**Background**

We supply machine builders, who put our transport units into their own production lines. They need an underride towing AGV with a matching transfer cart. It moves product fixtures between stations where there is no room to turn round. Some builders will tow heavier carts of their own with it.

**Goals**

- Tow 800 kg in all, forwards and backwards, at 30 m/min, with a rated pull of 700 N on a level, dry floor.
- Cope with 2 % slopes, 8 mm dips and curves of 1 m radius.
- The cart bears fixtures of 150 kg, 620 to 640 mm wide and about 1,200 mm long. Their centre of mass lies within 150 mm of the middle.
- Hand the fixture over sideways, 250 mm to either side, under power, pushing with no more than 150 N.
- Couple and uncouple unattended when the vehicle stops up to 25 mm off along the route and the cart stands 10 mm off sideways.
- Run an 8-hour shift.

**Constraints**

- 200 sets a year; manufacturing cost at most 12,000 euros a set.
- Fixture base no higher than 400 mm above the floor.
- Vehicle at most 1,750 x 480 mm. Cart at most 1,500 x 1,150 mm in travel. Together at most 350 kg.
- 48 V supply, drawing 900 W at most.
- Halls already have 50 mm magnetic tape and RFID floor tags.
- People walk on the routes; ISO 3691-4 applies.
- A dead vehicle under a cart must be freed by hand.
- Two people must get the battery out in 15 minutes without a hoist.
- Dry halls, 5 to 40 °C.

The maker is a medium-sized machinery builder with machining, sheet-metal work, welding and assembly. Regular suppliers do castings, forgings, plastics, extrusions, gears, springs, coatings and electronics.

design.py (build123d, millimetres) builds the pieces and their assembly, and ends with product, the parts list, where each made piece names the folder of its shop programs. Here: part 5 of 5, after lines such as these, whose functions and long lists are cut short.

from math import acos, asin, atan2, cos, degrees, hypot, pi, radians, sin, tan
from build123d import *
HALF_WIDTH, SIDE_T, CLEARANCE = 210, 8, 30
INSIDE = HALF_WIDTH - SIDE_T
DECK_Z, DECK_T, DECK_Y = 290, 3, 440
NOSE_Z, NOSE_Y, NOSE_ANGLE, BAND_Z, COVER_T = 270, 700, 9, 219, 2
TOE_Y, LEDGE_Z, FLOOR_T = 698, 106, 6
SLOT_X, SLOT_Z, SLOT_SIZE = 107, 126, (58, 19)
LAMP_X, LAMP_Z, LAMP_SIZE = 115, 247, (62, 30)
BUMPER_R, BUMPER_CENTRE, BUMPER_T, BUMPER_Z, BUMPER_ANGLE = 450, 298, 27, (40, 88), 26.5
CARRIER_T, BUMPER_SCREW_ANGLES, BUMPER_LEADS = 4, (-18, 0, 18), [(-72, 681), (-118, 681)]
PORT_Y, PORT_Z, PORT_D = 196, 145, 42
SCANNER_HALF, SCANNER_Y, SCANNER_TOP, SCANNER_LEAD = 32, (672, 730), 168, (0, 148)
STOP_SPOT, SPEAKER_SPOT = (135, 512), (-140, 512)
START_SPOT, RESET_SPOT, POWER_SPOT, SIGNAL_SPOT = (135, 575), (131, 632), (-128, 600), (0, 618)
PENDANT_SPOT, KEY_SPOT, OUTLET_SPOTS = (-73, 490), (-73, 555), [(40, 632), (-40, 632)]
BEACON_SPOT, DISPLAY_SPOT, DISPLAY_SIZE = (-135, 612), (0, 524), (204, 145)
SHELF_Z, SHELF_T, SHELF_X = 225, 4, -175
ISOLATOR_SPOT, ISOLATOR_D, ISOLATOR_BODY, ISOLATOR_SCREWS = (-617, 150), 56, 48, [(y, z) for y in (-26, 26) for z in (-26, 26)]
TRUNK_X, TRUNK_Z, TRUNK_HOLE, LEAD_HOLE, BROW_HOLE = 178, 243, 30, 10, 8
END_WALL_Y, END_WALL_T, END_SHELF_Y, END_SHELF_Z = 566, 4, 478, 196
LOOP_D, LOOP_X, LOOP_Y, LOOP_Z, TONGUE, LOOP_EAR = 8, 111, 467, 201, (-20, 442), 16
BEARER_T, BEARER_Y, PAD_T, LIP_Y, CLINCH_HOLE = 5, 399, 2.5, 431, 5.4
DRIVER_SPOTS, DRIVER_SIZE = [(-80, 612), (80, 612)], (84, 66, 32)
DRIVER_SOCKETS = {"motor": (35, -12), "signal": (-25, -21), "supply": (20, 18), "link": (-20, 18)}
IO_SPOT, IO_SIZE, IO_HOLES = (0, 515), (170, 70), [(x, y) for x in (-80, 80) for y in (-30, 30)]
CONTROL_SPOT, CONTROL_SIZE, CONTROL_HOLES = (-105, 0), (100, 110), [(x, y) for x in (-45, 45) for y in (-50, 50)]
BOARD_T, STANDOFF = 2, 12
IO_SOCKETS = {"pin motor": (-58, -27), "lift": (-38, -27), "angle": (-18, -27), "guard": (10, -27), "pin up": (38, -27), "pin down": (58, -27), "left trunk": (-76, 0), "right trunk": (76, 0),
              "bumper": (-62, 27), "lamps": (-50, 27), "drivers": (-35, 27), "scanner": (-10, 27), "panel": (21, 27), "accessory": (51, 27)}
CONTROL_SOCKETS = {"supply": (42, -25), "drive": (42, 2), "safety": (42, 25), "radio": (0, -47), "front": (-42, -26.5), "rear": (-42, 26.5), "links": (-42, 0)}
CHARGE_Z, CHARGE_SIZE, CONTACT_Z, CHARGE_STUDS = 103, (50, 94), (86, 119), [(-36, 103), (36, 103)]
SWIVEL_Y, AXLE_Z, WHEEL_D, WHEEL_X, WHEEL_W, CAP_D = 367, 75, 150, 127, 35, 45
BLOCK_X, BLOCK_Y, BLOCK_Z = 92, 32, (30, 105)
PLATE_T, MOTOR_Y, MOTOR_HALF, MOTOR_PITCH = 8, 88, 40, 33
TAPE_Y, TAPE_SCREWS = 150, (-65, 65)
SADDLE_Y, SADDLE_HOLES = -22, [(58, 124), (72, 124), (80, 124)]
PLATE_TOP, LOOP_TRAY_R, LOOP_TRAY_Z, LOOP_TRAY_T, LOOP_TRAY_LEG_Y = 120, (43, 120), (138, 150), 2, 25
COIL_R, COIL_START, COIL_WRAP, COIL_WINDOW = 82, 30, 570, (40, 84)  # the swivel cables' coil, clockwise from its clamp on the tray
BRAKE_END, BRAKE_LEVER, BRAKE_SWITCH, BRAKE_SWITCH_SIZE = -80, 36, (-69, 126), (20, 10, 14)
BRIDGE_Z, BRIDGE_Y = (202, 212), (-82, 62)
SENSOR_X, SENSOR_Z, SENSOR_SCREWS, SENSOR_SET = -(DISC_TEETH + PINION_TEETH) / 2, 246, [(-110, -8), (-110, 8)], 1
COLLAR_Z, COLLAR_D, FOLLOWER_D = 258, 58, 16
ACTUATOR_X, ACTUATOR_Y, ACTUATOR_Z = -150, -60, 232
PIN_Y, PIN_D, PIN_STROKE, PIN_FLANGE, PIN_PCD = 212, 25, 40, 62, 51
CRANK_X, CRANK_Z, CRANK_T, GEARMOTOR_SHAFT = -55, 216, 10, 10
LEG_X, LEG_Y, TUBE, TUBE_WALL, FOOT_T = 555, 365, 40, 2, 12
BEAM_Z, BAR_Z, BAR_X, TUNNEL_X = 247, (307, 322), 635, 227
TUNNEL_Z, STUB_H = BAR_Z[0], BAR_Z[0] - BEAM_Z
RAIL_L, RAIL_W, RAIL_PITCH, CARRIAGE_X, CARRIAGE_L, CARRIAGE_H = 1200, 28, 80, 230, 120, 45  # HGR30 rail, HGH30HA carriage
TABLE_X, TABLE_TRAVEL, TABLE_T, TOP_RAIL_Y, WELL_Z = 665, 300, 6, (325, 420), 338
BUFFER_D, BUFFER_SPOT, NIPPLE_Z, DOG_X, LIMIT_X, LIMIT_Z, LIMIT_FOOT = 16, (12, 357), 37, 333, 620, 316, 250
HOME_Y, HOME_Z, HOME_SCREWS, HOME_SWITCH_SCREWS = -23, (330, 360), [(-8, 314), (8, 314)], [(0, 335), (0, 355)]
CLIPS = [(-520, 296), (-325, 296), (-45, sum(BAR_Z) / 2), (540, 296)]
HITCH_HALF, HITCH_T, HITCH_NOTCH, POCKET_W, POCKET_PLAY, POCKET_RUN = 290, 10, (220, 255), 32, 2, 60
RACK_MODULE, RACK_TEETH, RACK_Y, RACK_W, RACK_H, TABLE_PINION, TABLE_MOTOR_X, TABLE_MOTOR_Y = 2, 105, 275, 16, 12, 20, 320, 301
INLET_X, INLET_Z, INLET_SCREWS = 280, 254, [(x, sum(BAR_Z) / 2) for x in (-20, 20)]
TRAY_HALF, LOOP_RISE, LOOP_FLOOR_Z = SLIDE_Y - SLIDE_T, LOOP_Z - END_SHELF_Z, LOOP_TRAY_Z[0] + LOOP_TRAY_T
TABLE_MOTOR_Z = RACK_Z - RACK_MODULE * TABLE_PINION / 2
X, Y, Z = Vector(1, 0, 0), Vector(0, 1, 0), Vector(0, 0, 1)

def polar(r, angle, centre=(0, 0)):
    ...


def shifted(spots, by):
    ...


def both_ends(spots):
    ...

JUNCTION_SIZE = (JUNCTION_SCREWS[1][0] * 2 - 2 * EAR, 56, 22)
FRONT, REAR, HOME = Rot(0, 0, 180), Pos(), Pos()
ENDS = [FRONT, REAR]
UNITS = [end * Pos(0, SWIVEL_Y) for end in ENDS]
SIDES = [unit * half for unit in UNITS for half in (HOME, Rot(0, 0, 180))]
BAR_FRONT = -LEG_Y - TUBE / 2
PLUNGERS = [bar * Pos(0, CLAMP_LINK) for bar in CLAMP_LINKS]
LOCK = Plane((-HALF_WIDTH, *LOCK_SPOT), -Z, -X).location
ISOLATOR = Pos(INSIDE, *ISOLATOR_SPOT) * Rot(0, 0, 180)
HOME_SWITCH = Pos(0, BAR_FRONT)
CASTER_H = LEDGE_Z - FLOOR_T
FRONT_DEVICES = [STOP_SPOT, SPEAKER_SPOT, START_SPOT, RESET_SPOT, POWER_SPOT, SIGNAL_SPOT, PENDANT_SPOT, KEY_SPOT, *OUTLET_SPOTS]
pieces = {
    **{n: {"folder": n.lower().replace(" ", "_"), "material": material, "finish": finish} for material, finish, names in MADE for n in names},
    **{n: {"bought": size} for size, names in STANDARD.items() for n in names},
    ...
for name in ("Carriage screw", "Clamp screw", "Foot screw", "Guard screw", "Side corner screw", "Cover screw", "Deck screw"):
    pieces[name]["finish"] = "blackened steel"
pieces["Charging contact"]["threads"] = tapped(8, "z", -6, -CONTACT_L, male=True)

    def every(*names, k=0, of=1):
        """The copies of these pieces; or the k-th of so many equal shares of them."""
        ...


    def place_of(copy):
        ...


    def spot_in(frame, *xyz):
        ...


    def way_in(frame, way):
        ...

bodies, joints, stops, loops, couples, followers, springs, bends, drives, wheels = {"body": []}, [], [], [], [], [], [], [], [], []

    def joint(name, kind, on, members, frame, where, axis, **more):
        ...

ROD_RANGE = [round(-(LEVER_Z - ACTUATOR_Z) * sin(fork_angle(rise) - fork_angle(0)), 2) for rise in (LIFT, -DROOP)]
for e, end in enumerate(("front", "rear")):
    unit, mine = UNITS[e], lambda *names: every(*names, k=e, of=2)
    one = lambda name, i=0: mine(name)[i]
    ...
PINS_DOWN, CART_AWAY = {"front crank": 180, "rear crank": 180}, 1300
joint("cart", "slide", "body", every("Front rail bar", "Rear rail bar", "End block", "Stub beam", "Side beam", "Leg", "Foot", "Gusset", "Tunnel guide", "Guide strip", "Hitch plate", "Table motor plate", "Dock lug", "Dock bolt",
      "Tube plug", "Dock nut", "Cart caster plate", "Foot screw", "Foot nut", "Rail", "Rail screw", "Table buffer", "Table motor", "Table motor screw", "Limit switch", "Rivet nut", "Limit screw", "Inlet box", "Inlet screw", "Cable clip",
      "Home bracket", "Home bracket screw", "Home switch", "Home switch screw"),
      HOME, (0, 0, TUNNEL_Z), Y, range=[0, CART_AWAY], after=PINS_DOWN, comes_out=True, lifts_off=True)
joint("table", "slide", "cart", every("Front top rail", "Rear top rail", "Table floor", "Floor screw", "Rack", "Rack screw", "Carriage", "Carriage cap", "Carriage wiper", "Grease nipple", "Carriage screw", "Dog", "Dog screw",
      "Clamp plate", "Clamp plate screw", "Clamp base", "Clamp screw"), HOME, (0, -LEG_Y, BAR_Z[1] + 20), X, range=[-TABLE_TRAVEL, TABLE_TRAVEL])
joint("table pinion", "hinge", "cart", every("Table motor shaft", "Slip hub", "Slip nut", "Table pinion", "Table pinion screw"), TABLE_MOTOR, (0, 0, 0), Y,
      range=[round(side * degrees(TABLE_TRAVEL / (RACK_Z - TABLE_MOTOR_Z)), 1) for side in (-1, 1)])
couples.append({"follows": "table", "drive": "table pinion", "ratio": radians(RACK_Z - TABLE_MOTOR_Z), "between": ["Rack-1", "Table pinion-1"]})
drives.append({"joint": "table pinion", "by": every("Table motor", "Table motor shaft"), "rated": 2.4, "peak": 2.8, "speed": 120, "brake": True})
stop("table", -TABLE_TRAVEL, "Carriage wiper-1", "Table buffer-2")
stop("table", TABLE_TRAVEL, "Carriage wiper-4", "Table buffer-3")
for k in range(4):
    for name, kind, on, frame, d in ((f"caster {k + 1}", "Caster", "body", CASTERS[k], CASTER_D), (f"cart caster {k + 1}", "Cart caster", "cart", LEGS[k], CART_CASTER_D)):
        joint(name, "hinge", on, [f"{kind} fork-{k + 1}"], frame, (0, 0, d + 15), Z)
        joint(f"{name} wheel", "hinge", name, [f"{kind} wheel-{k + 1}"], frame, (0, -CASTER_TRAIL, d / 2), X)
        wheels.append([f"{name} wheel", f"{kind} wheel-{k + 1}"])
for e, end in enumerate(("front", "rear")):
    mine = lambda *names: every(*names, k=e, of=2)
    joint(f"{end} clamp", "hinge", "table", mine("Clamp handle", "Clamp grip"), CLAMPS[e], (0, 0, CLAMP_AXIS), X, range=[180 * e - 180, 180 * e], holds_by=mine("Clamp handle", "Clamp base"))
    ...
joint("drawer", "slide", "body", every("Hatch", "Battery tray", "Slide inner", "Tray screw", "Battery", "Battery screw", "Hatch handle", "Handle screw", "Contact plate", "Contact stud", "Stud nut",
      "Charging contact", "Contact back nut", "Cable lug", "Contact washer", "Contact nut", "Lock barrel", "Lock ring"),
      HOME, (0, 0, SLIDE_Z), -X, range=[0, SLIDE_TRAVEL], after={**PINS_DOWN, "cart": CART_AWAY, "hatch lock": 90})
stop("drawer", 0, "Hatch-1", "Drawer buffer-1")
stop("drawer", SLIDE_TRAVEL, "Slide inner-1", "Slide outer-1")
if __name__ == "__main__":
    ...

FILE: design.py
    joint("hatch lock", "hinge", "drawer", every("Lock cam"), LOCK, (0, 0, 0), Z, range=[0, 90], holds_by=["Lock cam-1", "Lock barrel-1"])
    joint("isolator", "hinge", "body", every("Isolator knob"), ISOLATOR, (20, 0, 0), X, range=[0, 90], holds_by=every("Isolator knob", "Isolator"))

    # Joins. The welds are MIG fillets, stitched along the thin sheets.
    joins = []

    def join(how, a, *others):
        joins.extend([a, b, how] for b in others)

    for k, side in enumerate(("Plain side-1", "Hatch side-1")):
        join("weld", side, *every("Battery floor", "Bulkhead", "Bridge", "End floor", "End wall", "Nose wall", "Brow"), *every("Frame rest", "Long sill", "Short sill", k=k, of=2))
    join("weld", "Hatch-1", "Battery tray-1")
    join("press", "Hatch-1", *every("Contact stud"))

    join("press", "Shelf-1", *every("Standoff", k=0, of=3))
    join("snap", "Deck-1", *every("Flush pull"))
    join("snap", "Rear cover-1", "Display-1")
    join("glue", "Display-1", "Display glass-1")
    join("glue", "Nose wall-1", "Antenna-1")
    for k, holder in enumerate(("Stub beam-2", "Stub beam-2", "Front rail bar-1", "Stub beam-3", "Side beam-2", "Side beam-2")):
        join("glue", holder, f"Cable clip-{k + 1}")
    join("weld", "Leg-2", "Dock lug-1")
    join("weld", "Table motor plate-1", "Tunnel guide-2", "Side beam-2")
    for e in range(2):
        mine = lambda *names: every(*names, k=e, of=2)
        one = lambda name: mine(name)[0]
        join("weld", one("Bulkhead"), "Battery floor-1", "Shelf-1", one("Drawer stop"))
        join("weld", one("Nose wall"), one("Brow"))
        join("weld", one("Bridge"), *mine("Lever lug", "Actuator lug"))
        join("weld", one("End floor"), *mine("Bumper carrier", "End wall", "Nose wall"))
        join("weld", one("Guard back"), *mine("Guard floor", "Guard rail"))
        join("weld", one("Lever hub"), *mine("Fork arm", "Drive arm"))
        join("weld", one("Pin frame"), one("Deck pad"))
        join("weld", one("Deck bearer"), *mine("Roller pad"))
        join("weld", one("Guide strip"), f"Tunnel guide-{e + 1}", "Hitch plate-1", "Front rail bar-1", "Rear rail bar-1")
        join("crimp", f"Stub beam-{e + 2}", *mine("Rivet nut"))  # upset behind the tube's wall
        join("glue", one("Bearing block"), one("Cable clamp"))
        join("glue", one("Yoke"), *mine("Rocker pad"))
        join("glue", one("Bridge"), *mine("Cable duct"))
        join("press", one("Brow"), *mine("Clinch nut"))
        join("press", one("End wall"), *every("Standoff", k=e + 1, of=3))
        join("snap", ("Front cover-1", "Rear cover-1")[e], *mine("Lamp"))
        for wall, grommets in (("Bulkhead", "Trunk grommet"), ("End floor", "Lead grommet"), ("Brow", "Brow grommet")):
            join("snap", one(wall), *mine(grommets))
        join("press", one("Bearing block"), *mine("Rocker bush"))
        join("press", one("Yoke"), one("Column"))
        join("press", one("Pivot sleeve"), *mine("Column bush", "Pivot bearing inner", "Toothed disc"))
        join("press", one("Pin guide"), *mine("Pin bush", "Pin wiper"))
        join("press", one("Pivot seat"), *mine("Pivot bearing outer"))
    for k in range(4):
        join("press", f"Wheel shaft-{k + 1}", *every("Wheel bearing inner", "Key", k=k, of=4))
        join("press", f"Stop screw-{k + 1}", f"Swivel buffer-{k + 1}")  # stretched over the knurled head
        join("overmould", f"Tyre-{k + 1}", f"Wheel hub-{k + 1}")
        bar, stub = ("Front rail bar-1", "Rear rail bar-1")[k // 2], (2, 3, 1, 4)[k]
        join("weld", bar, f"End block-{stub}", f"Stub beam-{stub}")
        join("weld", f"Stub beam-{stub}", f"Side beam-{k % 2 + 1}", f"Leg-{k + 1}", f"Tunnel guide-{k % 2 + 1}")
        join("press", f"Stub beam-{k + 1}", f"Tube plug-{k + 1}")
        join("weld", f"Leg-{k + 1}", f"Foot-{k + 1}", f"Gusset-{k + 1}")
        join("weld", f"Gusset-{k + 1}", f"Side beam-{k % 2 + 1}")
    join("weld", "Hitch plate-1", "Front rail bar-1", "Rear rail bar-1")
    for screw, holder in (("Cap screw", "Wheel shaft"), ("Collar screw", "Column"), ("Column screw", "Column"), ("Lift roller", "Fork arm"), ("Crank roller", "Crank"), ("Release roller", "Pin block"),
                          ("Crank screw", "Crank"), ("Pin screw", "Tow pin"), ("Sprocket screw", "Motor sprocket"), ("Table pinion screw", "Slip hub")):
        joins += [[a, b, "glue"] for a, b in zip(every(screw), every(holder))]

    # Order of assembly. A way is given in the piece's own coordinates; screws come along their axes.
    def fit(copies, way=Z, travel=40):
        ways = {}
        for copy in copies:
            ways.setdefault(tuple(way_in(place_of(copy), way)), []).append(copy)
        return [{"put": some, "from": w, "travel": travel} for w, some in ways.items()]

    def together(copies, way=Z, travel=40):
        return [{"put": copies, "from": way_in(place_of(copies[0]), way), "travel": travel}]

    def first(*copies):
        return [{"put": list(copies)}]

    def group(name, steps, frame=HOME, way=Z, travel=300):
        return [{"group": name, "steps": steps}, {"put": ["@" + name], "from": way_in(frame, way), "travel": travel}]

    def drive_unit(e):
        unit, mine = UNITS[e], lambda *names: every(*names, k=e, of=2)
        steps = first(*mine("Bearing block")) + fit(mine("Rocker bush"), -Z)
        steps += group(f"yoke {e + 1}", first(*mine("Yoke")) + fit(mine("Column")) + fit(mine("Column screw"), Z, 80) + fit(mine("Rocker pad"), Z, 80))
        steps += fit(mine("Rocker pin"), Z, 110) + fit(mine("Rocker clip"), -X, 60)
        for k in (2 * e, 2 * e + 1):
            its = lambda *names: every(*names, k=k, of=4)
            rings = list(zip(its("Wheel bearing inner"), its("Wheel bearing outer")))
            steps += group(f"axle {k + 1}", first(*its("Wheel shaft")) + together(list(rings[0]), -Z) + together(list(rings[1]), Z, 100) + fit(its("Shaft spacer"), Z, 90) + fit(its("Key"), X), SIDES[k], X, 100)
            steps += fit(its("Motor plate"), X, 90) + fit(its("Plate screw")) + together(its("Drive motor", "Drive motor shaft", "Brake lever", "Brake switch"), -X, 240) + fit(its("Motor screw"))
        for k in (2 * e, 2 * e + 1):
            its = lambda *names: every(*names, k=k, of=4)
            steps += fit(its("Wheel sprocket"), Z, 80) + fit(its("Motor sprocket")) + fit(its("Sprocket screw"), Z, 60) + [{"put": its("Chain"), "in_place": "opened"}]
            steps += fit(its("Guard spacer")) + fit(its("Chain guard"), X, 80) + fit(its("Chain guard screw"))
            steps += group(f"wheel {k + 1}", first(*its("Wheel hub")) + [{"put": its("Tyre"), "in_place": "poured"}], SIDES[k], X, 60) + fit(its("Hub cap")) + fit(its("Cap screw"))
        steps += fit(mine("Base plate"), -Z, 60) + fit(mine("Base screw")) + fit(mine("Tape sensor"), Z, 120) + fit(mine("Tape sensor screw"), Z, 110)
        tray = first(*mine("Loop tray")) + fit(mine("Lower coil clamp")) + fit(mine("Lower coil screw")) + fit(mine("Lower coil nut"))
        steps += fit(mine("Junction box"), Z, 60) + fit(mine("Junction screw")) + fit(mine("Cable clamp")) + group(f"loop tray {e + 1}", tray, travel=160) + fit(mine("Loop tray screw"))
        steps += fit(mine("Drive spring"), Z, 160) + fit(mine("Spring plate"), Z, 100)
        rings, bushes = list(zip(mine("Pivot bearing inner"), mine("Pivot bearing outer"))), mine("Column bush")
        sleeve = first(*mine("Pivot sleeve")) + fit(bushes[:1], -Z) + fit(bushes[1:])
        seat = first(*mine("Pivot seat")) + together(list(rings[0]), -Z) + together(list(rings[1])) + fit(mine("Stop screw")) + fit(mine("Swivel buffer"))
        steps += group(f"pivot {e + 1}", sleeve + group(f"seat {e + 1}", seat, travel=60), travel=140)
        # A bench press holds the spring down until the collar is on.
        steps += fit(mine("Toothed disc"), Z, 60) + fit(mine("Lift collar")) + fit(mine("Collar screw"))
        # With the unit standing under its bay, the coil's upper end is clamped to the bridge.
        return fit(mine("Upper coil clamp"), Z, 200) + fit(mine("Upper coil screw"), Z, 200) + group(f"drive unit {e + 1}", steps, unit, -Z, 300) + fit(mine("Seat screw"), Z, 100)

    def lift(e):
        mine = lambda *names: every(*names, k=e, of=2)
        sensor = first(*mine("Sensor bracket")) + together(mine("Angle sensor", "Angle sensor shaft")) + fit(mine("Sensor nut")) + fit(mine("Sensor pinion"), -Z) + fit(mine("Pinion screw"))
        arms, pins, clips = mine("Fork arm"), mine("Clevis pin"), mine("Clevis clip")
        lever = first(*mine("Lever hub")) + fit(arms[:1], Y) + fit(arms[1:], -Y, 60) + fit(mine("Drive arm"), -Y) + fit(mine("Lift roller"), Z, 14)
        lever += together(mine("Lift actuator", "Actuator rod"), -X) + fit(pins[1:]) + fit(clips[1:], -X, 20)
        under_collar = [{"group": f"lever {e + 1}", "steps": lever}, {"put": [f"@lever {e + 1}"], "path": [way_in(UNITS[e], X * (COLLAR_D / 2 + 2)), [0, 0, 100]]}]
        return (group(f"angle sensor {e + 1}", sensor, travel=100) + fit(mine("Bracket screw"), Z, 100)
                + under_collar + fit(mine("Lever pin"), Z, 150) + fit(mine("Lever clip"), -X) + fit(pins[:1]) + fit(clips[:1], -X, 20) + fit(mine("Cable duct"), Z, 90))

    def pin_unit(e):
        mine = lambda *names: every(*names, k=e, of=2)
        bushes = mine("Pin bush")
        guide = first(*mine("Pin guide")) + fit(bushes[:1], -Z) + fit(bushes[1:]) + fit(mine("Pin wiper"))
        steps = first(*mine("Pin frame")) + fit(mine("Deck pad")) + group(f"pin guide {e + 1}", guide, travel=80) + fit(mine("Flange screw")) + fit(mine("Upper spring post"))
        steps += together(mine("Pin motor", "Pin motor shaft"), Y) + fit(mine("Pin motor screw"), Z, 100)
        steps += group(f"crank {e + 1}", first(*mine("Crank")) + fit(mine("Crank roller")), ENDS[e], -Y, 100) + fit(mine("Crank screw"), Z, 50)
        steps += group(f"pin block {e + 1}", first(*mine("Pin block")) + fit(mine("Lower spring post")) + fit(mine("Release roller")), ENDS[e], -Z, 80)
        steps += fit(mine("Shoulder screw")) + fit(mine("Tow pin"), Z, 120) + fit(mine("Pin screw"))
        # On the bench, from the frame's open front: each spring is hung on its upper post, then drawn down and hooked on the lower one, the inner ones first.
        left, *inner, right = mine("Pin spring")
        steps += fit(inner, -Y) + fit([left, right], -Y)
        for switch in zip(mine("Pin switch"), mine("Switch leaf")):
            steps += together(list(switch), Y)
        return group(f"pin unit {e + 1}", steps + fit(mine("Switch screw")), travel=130)

    def nose(e):
        mine = lambda *names: every(*names, k=e, of=2)
        guard = first(*mine("Guard back")) + fit(mine("Guard floor"), Y) + fit(mine("Guard rail"), Y) + fit(mine("Scanner"), Z, 80) + fit(mine("Scanner screw"))
        devices = (every("Start button", "Reset button", "Power switch", "Key switch", "Pendant socket", "Signal lamp", "Cart outlet"), every("Beacon"))[e] + mine("Stop button", "Speaker")
        nuts = every("Panel nut")
        cover = first(("Front cover-1", "Rear cover-1")[e]) + fit(mine("Lamp")) + fit(devices) + fit((nuts[:len(FRONT_DEVICES)], nuts[len(FRONT_DEVICES):])[e])
        cover += together(every("Display", "Display glass")) if e else []
        slid_in = [{"group": f"cover {e + 1}", "steps": cover}, {"put": [f"@cover {e + 1}"], "path": [way_in(ENDS[e], Y * (DECK_Y - LIP_Y + 0.5)), [0, 0, 90]]}]
        return group(f"scanner {e + 1}", guard, ENDS[e], Y, 100) + fit(mine("Guard screw"), Z, 100) + slid_in + fit(mine("Cover screw"))

    order = first("Battery floor-1") + fit(every("Plain side"), X) + fit(["Bulkhead-1"], Y, 60) + fit(every("Shelf"), Y, 60) + fit(["Bulkhead-2"], Y, 60) + fit(every("Drawer stop"), -X)
    for e in range(2):
        mine = lambda *names: every(*names, k=e, of=2)
        order += group(f"bridge {e + 1}", first(*mine("Bridge")) + fit(mine("Lever lug", "Actuator lug")), way=-X, travel=60)
        order += group(f"end {e + 1}", first(*mine("End floor")) + fit(mine("Bumper carrier"), -Z) + fit(mine("End wall")) + fit(mine("Nose wall")), way=-X, travel=60) + fit(mine("Brow"), Y)
    order += fit(every("Hatch side"), -X) + fit(every("Frame rest"), Z, 80) + fit(every("Long sill", "Short sill"), -Z, 20)
    order += fit(every("Standoff"), -Z, 14) + fit(every("Clinch nut"), Z, 10) + fit(every("Bumper"), Y) + fit(every("Bumper screw"), Z, 20)
    order += fit(every("Trunk grommet", "Lead grommet", "Brow grommet"), Z, 12) + fit(every("Loop clamp"), Z, 100) + fit(every("Loop clamp screw"), Z, 100) + fit(every("Antenna"), -Y, 12)
    for k in range(4):
        order += together(every("Caster plate", "Caster fork", "Caster wheel", k=k, of=4), -Z, 110)
    order += fit(every("Caster screw"), Z, 100) + fit(every("Tag reader"), -Z, 90) + fit(every("Reader screw"), Z, 200)
    order += fit(every("Battery socket"), Z, 20) + fit(every("Socket screw"))
    for e in range(2):
        mine = lambda *names: every(*names, k=e, of=2)
        order += [{"put": mine("Slide shim"), "path": [way_in(ENDS[e], Y * -10), [-2 * HALF_WIDTH, 0, 0]]}]
        order += group(f"drawer buffer {e + 1}", first(*mine("Drawer buffer")) + fit(mine("Buffer nut"), -Z), way=-X, travel=40)
    drawer = first("Hatch-1") + fit(every("Battery tray"), X) + fit(every("Contact stud"), -Z) + fit(every("Contact plate"), X) + fit(every("Stud nut"))
    drawer += fit(every("Charging contact")) + fit(every("Contact back nut")) + fit(every("Cable lug")) + fit(every("Contact washer")) + fit(every("Contact nut"))
    for k in range(2):
        drawer += together(every("Slide inner", "Slide outer", k=k, of=2), Y)
    drawer += fit(every("Tray screw")) + fit(every("Hatch handle"), -X) + fit(every("Handle screw")) + fit(every("Battery"), Z, 250) + fit(every("Battery screw"))
    order += group("drawer", drawer, way=-X, travel=2 * HALF_WIDTH) + fit(every("Slide washer")) + fit(every("Slide screw"))
    order += [{"put": every("Lock barrel", "Lock cam"), "path": [[SIDE_T + 3, 0, 0], [0, 0, -60]]}] + fit(every("Lock ring"))
    order += fit(every("Release spacer")) + [{"put": every("Release slide"), "path": [[-20, 0, 0], [0, 0, 170]]}] + fit(every("Release washer")) + fit(every("Release screw"))
    order += [{"put": every("Side sensor"), "path": [[SIDE_T + 10, 0, 0], [0, 0, 170]]}] + fit(every("Side sensor screw")) + together(every("Isolator", "Isolator knob"), X) + fit(every("Isolator screw"))
    order += fit(every("Fuse box", "Main contactor", "Precharge module", "Converter", "Safety relay", "Radio", "Control board", "IO board"), Z, 100) + fit(every("Motor driver"), Z, 200)
    order += fit(every("Shelf screw", "Board screw"), Z, 100) + fit(every("Driver screw"), Z, 200)
    for e in range(2):
        order += drive_unit(e) + lift(e) + pin_unit(e)
        order += group(f"bearer {e + 1}", first(f"Deck bearer-{e + 1}") + [{"put": every("Roller pad", k=e, of=2), "from": [0, 0, 1], "travel": 40}], travel=80)
    order += fit(every("Shim"), Z, 70) + fit(every("Side screw", "Side corner screw"))
    order += group("deck", first("Deck-1") + fit(every("Flush pull")), travel=60) + fit(every("Deck screw", "Deck corner screw")) + fit(every("Guide roller")) + fit(every("Roller stud")) + fit(every("Roller screw"))
    order += nose(0) + nose(1)

    cart = first("Hitch plate-1") + fit(every("Front rail bar"), -Y) + fit(every("Rear rail bar"), Y) + fit(every("End block"), X) + together(every("Stub beam"), Z, 60)
    cart += fit(every("Guide strip"), -Z, 80) + fit(every("Tunnel guide"), -Z, 60) + fit(every("Side beam"), -Z, 60) + fit(every("Table motor plate"), Z, 80) + fit(every("Leg"), -Z) + fit(every("Gusset"), -Z) + fit(every("Foot"), -Z) + fit(every("Dock lug"), X)
    for k in range(4):
        cart += together(every("Cart caster plate", "Cart caster fork", "Cart caster wheel", k=k, of=4), -Z)
    cart += fit(every("Rivet nut")) + fit(every("Foot screw")) + fit(every("Foot nut"), Z, 15) + group("dock bolt", first("Dock bolt-1") + fit(every("Dock nut"), -Z), travel=30)
    for e in range(2):
        cart += together(every("Rail", "Carriage", "Carriage cap", "Carriage wiper", "Grease nipple", k=e, of=2), Z, 60) + together(every("Limit switch", "Limit lever", k=e, of=2), -Y)
    covered = [c for c in every("Rail screw") if abs(abs(place_of(c).position.X) - CARRIAGE_X) < CARRIAGE_L / 2]
    cart += fit([c for c in every("Rail screw") if c not in covered])
    cart += [{**fit(covered)[0], "aside": {c: [CARRIAGE_L, 0, 0] for c in every("Carriage", "Carriage cap", "Carriage wiper", "Grease nipple")}}]
    cart += fit(every("Tube plug"), X) + fit(every("Table buffer"), Z, 12) + fit(every("Limit screw")) + fit(every("Inlet box", "Cable clip"), -Y) + fit(every("Inlet screw"))
    cart += fit(every("Home bracket"), -Y) + fit(every("Home bracket screw")) + fit(every("Home switch"), -Y) + fit(every("Home switch screw"))
    cart += together(every("Table motor", "Table motor shaft"), Z, 100) + fit(every("Table motor screw"))
    cart += group("slip hub", first("Slip hub-1") + fit(every("Table pinion"), -Z) + fit(every("Slip nut"), -Z), way=-Y, travel=40) + fit(every("Table pinion screw"))
    cart += fit(every("Front top rail", "Rear top rail"), Z, 60) + fit(every("Carriage screw"))
    cart += group("table floor", first("Table floor-1") + fit(every("Rack"), -Z) + fit(every("Rack screw")), travel=80) + fit(every("Floor screw")) + fit(every("Dog")) + fit(every("Dog screw"))
    cart += fit(every("Clamp plate")) + fit(every("Clamp plate screw"))
    for e in range(2):
        cart += together(every("Clamp base", "Clamp handle", "Clamp grip", "Clamp link", "Clamp plunger", k=e, of=2), Z, 80)
    cart += fit(every("Clamp screw"))
    for e in range(2):  # screwed in as far as the load asks, and locked by the jam nut
        mine = lambda *names: every(*names, k=e, of=2)
        cart += group(f"jaw {e + 1}", first(*mine("Jaw")) + fit(mine("Jaw screw")) + fit(mine("Jaw nut")) + fit(mine("Jam nut"), -Z), PLUNGERS[e], Y, 40)
    order += group("cart", cart, travel=320)

    # Electrics but for the cart's leads and the bumpers' wires.
    # 48 V rail: battery, 50 A -> drawer socket -> 40 A fuse -> isolator, in the front nose and clear of the cart -> fuse box -> main contactor (80 A) -> a 2 x 4 mm2 trunk along the right wall
    # to each end -> two drivers an end, 5 A rated and 12 A peak each. The precharge module bridges the contactor through 22 ohm: 2.2 A into 4000 uF, with a time constant of 0.09 s.
    # Each driver feeds one wheel motor through its swivel cable and the junction box: three phases, Hall sensors, the 24 V brake (0.4 A), the brake lever's switch, and the tape sensor on that side.
    # 24 V logic rail: 10 A fuse behind the isolator -> converter, 10 A, turned on by the power switch -> control board, 2 A fuse an end -> a trunk with CAN and both stop channels along the left wall to each IO board.
    # 24 V drive rail: control board -> two contacts of the safety relay in series -> control board, 5 A fuse an end -> the same trunks -> the IO boards' H-bridges for pin motor, lift and table motor (2.1 A each),
    # and a 2 A fuse to the drivers' brake supply. The brakes have no other feed.
    # Each IO board has inputs for both pin switches, the angle sensor, the scanner's warning and the start button, outputs for lamps and sounder, and CAN to its drivers.
    # Its accessory socket feeds the tag reader and the cart outlets (table motor, both limit switches, home switch) in front, and the display at the rear. The vehicle travels only with the table at home.
    # Safety relay, inputs: stop buttons 2, reset 1, key switch 2, enabling switch 2, the contactor's mirror contact 1; and by each end's guard cable safety edge 2, scanner 2, pin switches 2,
    # brake switches 2, and two Hall tracks of each wheel for the speed monitor. Its CAN port only reports.
    # Safety relay, 8 A outputs: drive rail 2, precharge coil 1, and 0.5 s after it contactor coil 1. 0.5 A outputs: safe torque off 2, each scanner's fields 4, state 1.
    # Stop circuit: after a stop button or a safety edge, only the reset button starts again. It has its own cable to the relay, which takes it as it is let go, so a stuck one does nothing.
    # A scanner's stop ends by itself 2 s after the field is clear. Every stop opens the contactor, the drive rail, which closes the brakes, and both channels of safe torque off.
    # The relay starts only if the contactor's mirror contact has fallen back and all four brake switches are on: with a lever latched up, or its lead broken, the vehicle doesn't drive.
    # Scanner fields: the relay chooses them by two antivalent pairs of 24 V lines. Solo needs both pins' down switches on and both up switches off; any other state gives towing (1330 wide and more).
    # Docking (between the legs) is given only under 0.15 m/s, trailing only to the end that the wheels run away from. Above 0.15 m/s the relay stops the vehicle unless both pins are up or both down.
    # The controller slows to 20 m/min in curves.
    # Rescue: with the key turned, the vehicle moves only while the enabling switch of a plug-in pendant on a 3 m lead is held in its middle position. Key and switch have two channels each, in their own cable.
    # The scanners and the trailing safety edge are then muted, and the relay stops it above 0.15 m/s; the stop buttons and the leading edge are never muted.
    # Without power: turn the isolator off, pull both release slides, turn up the four brake levers, and roll the cart off or the vehicle out.
    # Charging: hatch contacts, 50 A -> the battery's charge switch, which stays open until a charger answers.
    cables = []

    def route(body, frame, d, corners):
        """Points and headings along straight runs, with bends of 3.4 diameters' radius."""
        spots = [Vector(c) for c in corners]
        ways = [(b - a).normalized() for a, b in zip(spots, spots[1:])]
        marks = [(spots[0], ways[0])]
        for here, before, after in zip(spots[1:], ways, ways[1:]):
            reach = 3.4 * d * tan(acos(min(before.dot(after), 1)) / 2)
            marks += [(here - before * reach, before), (here + after * reach, after)]
        marks.append((spots[-1], ways[-1]))
        kept = [m for m, following in zip(marks, marks[1:]) if (following[0] - m[0]).dot(m[1]) > 1] + marks[-1:]
        return [[body, spot_in(frame, *p), way_in(frame, w)] for p, w in kept]

    def cable(d, *corners, body="body", frame=HOME, finish="black rubber"):
        cables.append({"d": d, "finish": finish, "through": route(body, frame, d, corners)})

    def hanging(d, finish, body, *marks):
        cables.append({"d": d, "finish": finish, "through": [[body, list(p), list(Vector(w).normalized())] for p, w in marks]})

    def onto(sockets, centre, top, name, level):
        """Over a board at that level, and down into one of its sockets."""
        x, y = shifted([sockets[name]], centre)[0]
        return (x, y, level), (x, y, top)

    POWER, SIGNAL, GUARD, PALE, WRAP = "#d8631c rubber", "#55595e rubber", "#e8c520 rubber", "#e6ece6 rubber", "#8d989d rubber"
    control = lambda name, level: onto(CONTROL_SOCKETS, CONTROL_SPOT, SHELF_Z - SHELF_T + STANDOFF + BOARD_T, name, level)
    io = lambda name, level=226: onto(IO_SOCKETS, IO_SPOT, END_SHELF_Z - END_WALL_T + STANDOFF + BOARD_T, name, level)
    cable(10, (184, 0, 108), (184, 0, 250), (114, 0, 250), (114, -55, 250), finish=POWER)
    cable(10, (100, -55, 250), (100, -30, 250), (106, 10, 266), (106, 33, 266), finish=POWER)
    cable(4, (110, 83, 240), (110, 99, 240), finish=POWER)
    cable(5, (90, -70, 245), (63, -70, 245), finish=POWER)
    cable(10, (140, -85, 250), (140, -105, 250), (174, -135, 239), (174, -500, 239), (160, -605, 239), (160, -605, ISOLATOR_SPOT[1] + ISOLATOR_BODY / 2), finish=POWER)
    cable(5, (28, -35, 253), (28, 0, 253), (28, 30, 265), (28, 57, 265), finish=SIGNAL)
    cable(4, (42, 70, 250), (97, 70, 250), finish=SIGNAL)  # the contactor's coil and mirror contact
    cable(4, (42, 114, 241), (70, 114, 241), finish=SIGNAL)  # the precharge module's coil
    cable(5, (-20, -35, 254), (-20, -8, 254), *control("supply", 254), finish=SIGNAL)
    cable(5, (-63, 57, 265), *control("safety", 265), finish=SIGNAL)
    cable(4, (-24, 57, 265), (-24, 30, 265), (-40, 2, 265), *control("drive", 265), finish=SIGNAL)
    under = lambda spot, level: ((-spot[0], -spot[1], NOSE_Z - 30), (-spot[0], -spot[1], level))
    cable(4, *under(POWER_SPOT, 222), (140, -560, 222), (173, -470, 248), (173, -132, 248), (15, -132, 250), (15, -105, 250), finish=SIGNAL)
    cable(3, *under(RESET_SPOT, 226), (-179, -600, 226), (-179, -520, 249), (-179, -130, 249), (-179, -75, 270), (-179, 66, 270), (-98, 66, 268), finish=GUARD)
    cable(6, *under(PENDANT_SPOT, 219), (40, -503, 219), (-150, -503, 219), (-185, -460, 246), (-185, -130, 246), (-185, -75, 270), (-185, 74, 270), (-98, 74, 268), finish=GUARD)
    cable(4, *under(KEY_SPOT, 221), *under(PENDANT_SPOT, 221)[::-1], finish=GUARD)
    cable(3, (-105, -123, 241), (-105, -137, 241), (-172, -137, 249), (-172, -661, 249), (-172, -661, SLOT_Z), (-SLOT_X - 35, -661, SLOT_Z), finish="black rubber")
    cable(3, (-105, -87, 241), (-105, -76, 241), (-105, -66, 252), *control("radio", 252), finish=SIGNAL)
    for z in CONTACT_Z:
        cable(6, (-193, -30, z), (-193, -40, z), (-184, -60, z), (-184, -70, z), body="drawer", finish=POWER)
    feeds = ([(153, 50, 268), (190, 50, 268), (190, -50, 268), (183, -120, 245), (183, -560, 245)], [(140, 87, 266), (140, 100, 266), (TRUNK_X, 138, TRUNK_Z), (TRUNK_X, 560, TRUNK_Z)])
    guards = ([(10, 57, 265), (10, 30, 265), (-49, 0, 235), (-49, -72, 235), (-180, -72, 235)], [(-98, 108, 245), (-180, 108, 235)])
    driver = lambda k, name, level: onto(DRIVER_SOCKETS, DRIVER_SPOTS[k], LEDGE_Z + DRIVER_SIZE[2], name, level)
    for e, end in enumerate(("front", "rear")):
        frame, unit, s = ENDS[e], UNITS[e], 2 * e - 1
        here = lambda d, *corners, finish=SIGNAL: cable(d, *corners, frame=frame, finish=finish)
        turned_round = lambda corners: [(s * x, s * y, z) for x, y, z in corners]
        on_unit = lambda d, *corners: cable(d, *corners, body=f"{end} rocker", frame=unit)
        cable(9, *feeds[e], (TRUNK_X, s * 630, 190), *turned_round(driver(e, ("link", "supply")[e], 190)), finish=POWER)
        cable(7, *control(end, 262)[::-1], (-TRUNK_X, s * 75, 262), (-TRUNK_X, s * 130, TRUNK_Z), (-TRUNK_X, s * 440, TRUNK_Z), (-TRUNK_X + 30, s * 478, 230),
              *turned_round(io(("right trunk", "left trunk")[e], 230)), finish=SIGNAL)
        cable(8, *guards[e], (-180, s * 445, 235), (s * IO_SOCKETS["guard"][0] - 30, s * 445, 235), *turned_round(io("guard", 235)), finish=GUARD)
        cable(3, (22 - INSIDE, s * PORT_Y, PORT_Z), (-169, s * PORT_Y, PORT_Z), (-169, s * PORT_Y, 241), (-169, s * 70, 241), (-166, s * 30, 250), *control("links", 250), finish=SIGNAL)
        here(8, *driver(0, "supply", 170)[::-1], *driver(1, "link", 170), finish=POWER)
        here(4, (-155, 268, CRANK_Z), (-186, 268, 220), (-186, 462, 222), (-58, 462, 222), *io("pin motor", 222))
        here(4, (-128, 325, ACTUATOR_Z), (-128, 452, 228), (-38, 452, 228), *io("lift", 228))
        here(3, (SENSOR_X, 378, 256), (SENSOR_X, 400, 256), (-18, 440, 226), *io("angle"))
        here(3, (80, 258, 200), (140, 258, 200), (186, 258, 220), (186, 464, 220), (58, 464, 220), *io("pin down", 220))
        here(3, (10, 258, 226), (10, 258, 238), (110, 258, 238), (160, 258, 226), (160, 454, 226), (38, 454, 226), *io("pin up"))
        here(5, (0, SCANNER_Y[0], SCANNER_LEAD[1]), (0, 615, SCANNER_LEAD[1]), (0, 615, 230), *io("scanner", 230))
        for (x, y), z in zip(BUMPER_LEADS, (66, 62)):
            here(2.5, (*polar(BUMPER_R, 102, (0, BUMPER_CENTRE)), z), (*polar(BUMPER_R - 24, 102, (0, BUMPER_CENTRE)), z), (x, y, z), (x, y, 218), *io("bumper", 218), finish="black rubber")
        for k, side in enumerate((-1, 1)):
            here(3, (side * (LAMP_X - 3), 705, LAMP_Z - 3), (side * (LAMP_X - 3), 672, LAMP_Z - 3), (side * 90, 640, 221), *io("lamps", 221))
            here(6, *driver(k, "signal", 231)[::-1], *io("drivers", 231))
        for x, y in ([s for s in FRONT_DEVICES if s not in (POWER_SPOT, RESET_SPOT, PENDANT_SPOT, KEY_SPOT, *OUTLET_SPOTS)], [STOP_SPOT, SPEAKER_SPOT, BEACON_SPOT])[e]:
            here(3, (x, y, NOSE_Z - (24 if (x, y) == SPEAKER_SPOT else 30)), (x, y, 225), *io("panel", 225))
        on_unit(6, (-58, MOTOR_Y, 117), (-44, MOTOR_Y, 128), (-16, MOTOR_Y, 128))
        (lead_x, lead_z), (tape_x, tape_z), (switch_x, switch_z) = SADDLE_HOLES
        on_unit(6, (lead_x, -MOTOR_Y, 117), (lead_x, 12 - MOTOR_Y, lead_z), (lead_x, 70, lead_z), (16, 70, lead_z))
        on_unit(4, (-30, TAPE_Y, BLOCK_Z[0] + 28), (-30, TAPE_Y, 128), (-8, 130, 128), (-8, 116, 128))
        on_unit(4, (30, -TAPE_Y, BLOCK_Z[0] + 28), (30, -TAPE_Y, tape_z), (tape_x, -110, tape_z), (tape_x, 102, tape_z), (16, 102, tape_z))
        (near, far), switch_top = both_ends([BRAKE_SWITCH]), AXLE_Z + BRAKE_SWITCH_SIZE[2] / 2
        on_unit(3, (*near, switch_top), (*near, switch_z), (-40, 106, switch_z), (-16, 106, switch_z))
        on_unit(3, (*far, switch_top), (*far, switch_z), (switch_x, -100, switch_z), (switch_x, 108, switch_z), (16, 108, switch_z))
        # The two swivel cables, of drag-chain grade, wind round the spring from a clamp on the tray to one under the bridge. Swivelling only opens and closes this coil:
        low, high, steps = LOOP_FLOOR_Z + LOOP_RISE, BRIDGE_Z[0] - LOOP_RISE, 15
        for k, side in enumerate((-1, 1)):
            r = COIL_R - side * LOOP_D / 2
            wound = lambda body, angle, z, slope=0: [body, spot_in(unit, *polar(r, angle), z), way_in(unit, Vector(*polar(1, angle - 90), slope).normalized())]
            loop = [wound(f"{end} rocker", degrees(acos(JUNCTION_SIZE[0] / 2 / r)), LOOP_TRAY_Z[0] - LOOP_RISE), wound(f"{end} rocker", COIL_WINDOW[0], low)]
            for body, share in [(f"{end} rocker", i / steps) for i in range(5)] + [("body", i / steps) for i in range(7, steps)]:
                rise, slope = (1 - cos(pi * share ** 2)) / 2, pi * share * sin(pi * share ** 2) / (r * radians(COIL_WRAP))
                loop.append(wound(body, COIL_START - share * COIL_WRAP, low + (high - low) * rise, (high - low) * slope))
            x, y = LOOP_X + side * LOOP_D / 2, LOOP_Y - side * LOOP_D / 2
            over, socket = driver(k, "motor", LOOP_Z)
            loop += route("body", frame, LOOP_D, [(-r, SWIVEL_Y, high), (-r, y, high), (TONGUE[0] - 5, y, LOOP_Z), (x, y, LOOP_Z), *([] if k else [(x, *over[1:])]), over, socket])
            cables.append({"d": LOOP_D, "finish": "black rubber", "through": loop})
    cable(3, (0, 590, CASTER_H), (0, 590, 216), *io("accessory", 216), frame=FRONT, finish=SIGNAL)
    for x, y in OUTLET_SPOTS:
        cable(4, (x, y, NOSE_Z - 30), (x, y, 224), *io("accessory", 224), frame=FRONT, finish=SIGNAL)
    cable(4, (0, 580, NOSE_Z - 28), (0, 580, 224), *io("accessory", 224), finish=SIGNAL)

    hanging(28, WRAP, "body", ((-40, -632, 286), (0, 0, 1)), ((-34, -630, 330), (0.3, 0, 1)), ((14, -622, 356), (1, 0.2, -0.1)), ((150, -570, 322), (1, 0.6, -0.35)), ((260, -480, 288), (0.3, 1, -0.1)),
            ((INLET_X - 14, BAR_FRONT - 30, 284), (0, 1, 0)))
    hanging(26, WRAP, "body", ((40, -632, 286), (0.5, 0.1, 1)), ((104, -614, 322), (1, 0.3, 0)), ((196, -578, 304), (1, 0.6, -0.3)), ((290, -480, 274), (0.3, 1, -0.1)), ((INLET_X + 14, BAR_FRONT - 30, 270), (0, 1, 0)))
    line = BAR_FRONT - 7
    clipped = lambda k, way: ((CLIPS[k][0], line, CLIPS[k][1]), way)
    drop = lambda s: [((s * LIMIT_X, BAR_FRONT - 13, LIMIT_FOOT - 18), (-s * 0.5, 0, -1)), ((s * 596, line - 3, 218), (-s, 0, 0)), ((s * 572, line - 2, 232), (-s * 0.6, 0, 1))]
    hanging(7, PALE, "cart", *drop(-1), ((-500, line, 277), (1, 0, 0.22)), clipped(1, (1, 0, 0.1)), ((-228, line, 313), (1, 0, 0.05)), clipped(2, (1, 0, 0)), ((0, line - 5, 313), (1, 0, 0)),
            ((INLET_X - 38, line - 9, 324), (1, -0.05, 0)), ((INLET_X - 12, line - 10, 300), (0, 0, -1)))
    hanging(7, PALE, "cart", *drop(1), clipped(3, (-1, 0, 0.05)), ((420, line, 301), (-1, 0, -0.05)), ((INLET_X + 28, line - 4, 284), (-1, 0, -0.1)))
    cable(4, (9, HOME_Y - 5, 340), (30, HOME_Y - 5, 340), (60, HOME_Y, 319), (INLET_X, HOME_Y, 319), (INLET_X, HOME_Y, 300), body="cart", frame=HOME_SWITCH, finish=PALE)
    beam, tail = (LEG_X - TUBE / 2 - 7, BEAM_Z + TUBE / 2), (TABLE_MOTOR_Y + 15, TABLE_MOTOR_Z)
    cable(5, (INLET_X + 10, -400, INLET_Z), (INLET_X + 10, -400, 232), (INLET_X + 10, -330, 232), (beam[0], -270, beam[1]), (beam[0], 220, beam[1]), (490, 275, tail[1]), (490, *tail), (TABLE_MOTOR_X + 100, *tail),
          body="cart", finish=SIGNAL)

    product = {
        "name": "Two-way underride towing AGV with transfer cart",
        "yearly": 200,
        "pieces": pieces, "bodies": bodies, "joins": joins, "joints": joints, "stops": stops, "loops": loops, "couples": couples, "followers": followers,
        "springs": springs, "bends": bends, "drives": drives, "cables": cables, "order": order,
        "rolls": {"along": [0, -1, 0], "wheels": wheels},
        # The vehicle tows 800 kg in all and carries none of it; 150 kg is what this cart's table bears.
        "tools": [{"on": "Table floor-1", "at": [0, 0, WELL_Z], "payload_kg": 150}],
        "carries": [{"on": ["Table floor-1"], "newtons": 1500}],
        "show": [
            {"move": {"roll": 400}, "seconds": 1.2},
            {"move": {"table pinion": 800, "front clamp": -180}, "seconds": 1},
            {"move": {"table pinion": 0, "front clamp": 0, **PINS_DOWN}, "seconds": 1},
            {"move": {"roll": 1500, "cart": 1100}, "seconds": 1.5},
            {"move": {"front crank": 360, "rear crank": 360, "front swivel": 60, "rear swivel": -60}, "seconds": 1},
            {"move": {"front swivel": 0, "rear swivel": 0, "front lift": ROD_RANGE[0], "rear lift": ROD_RANGE[0]}, "seconds": 0.8},
        ],
        # 900 W is the most that it draws; the 8 hours hold at a shift's mean of 300 W
        "spec": {"size": [None, 1550, None], "grams": 290000, "volts": 48, "watts": 900, "run_hours": 8,
                 "loads": [{"on": "Tow pin-1", "newtons": 700, "way": [0, 1, 0], "at": [0, -PIN_Y, TUNNEL_Z + HITCH_T - 3]}]},
    }
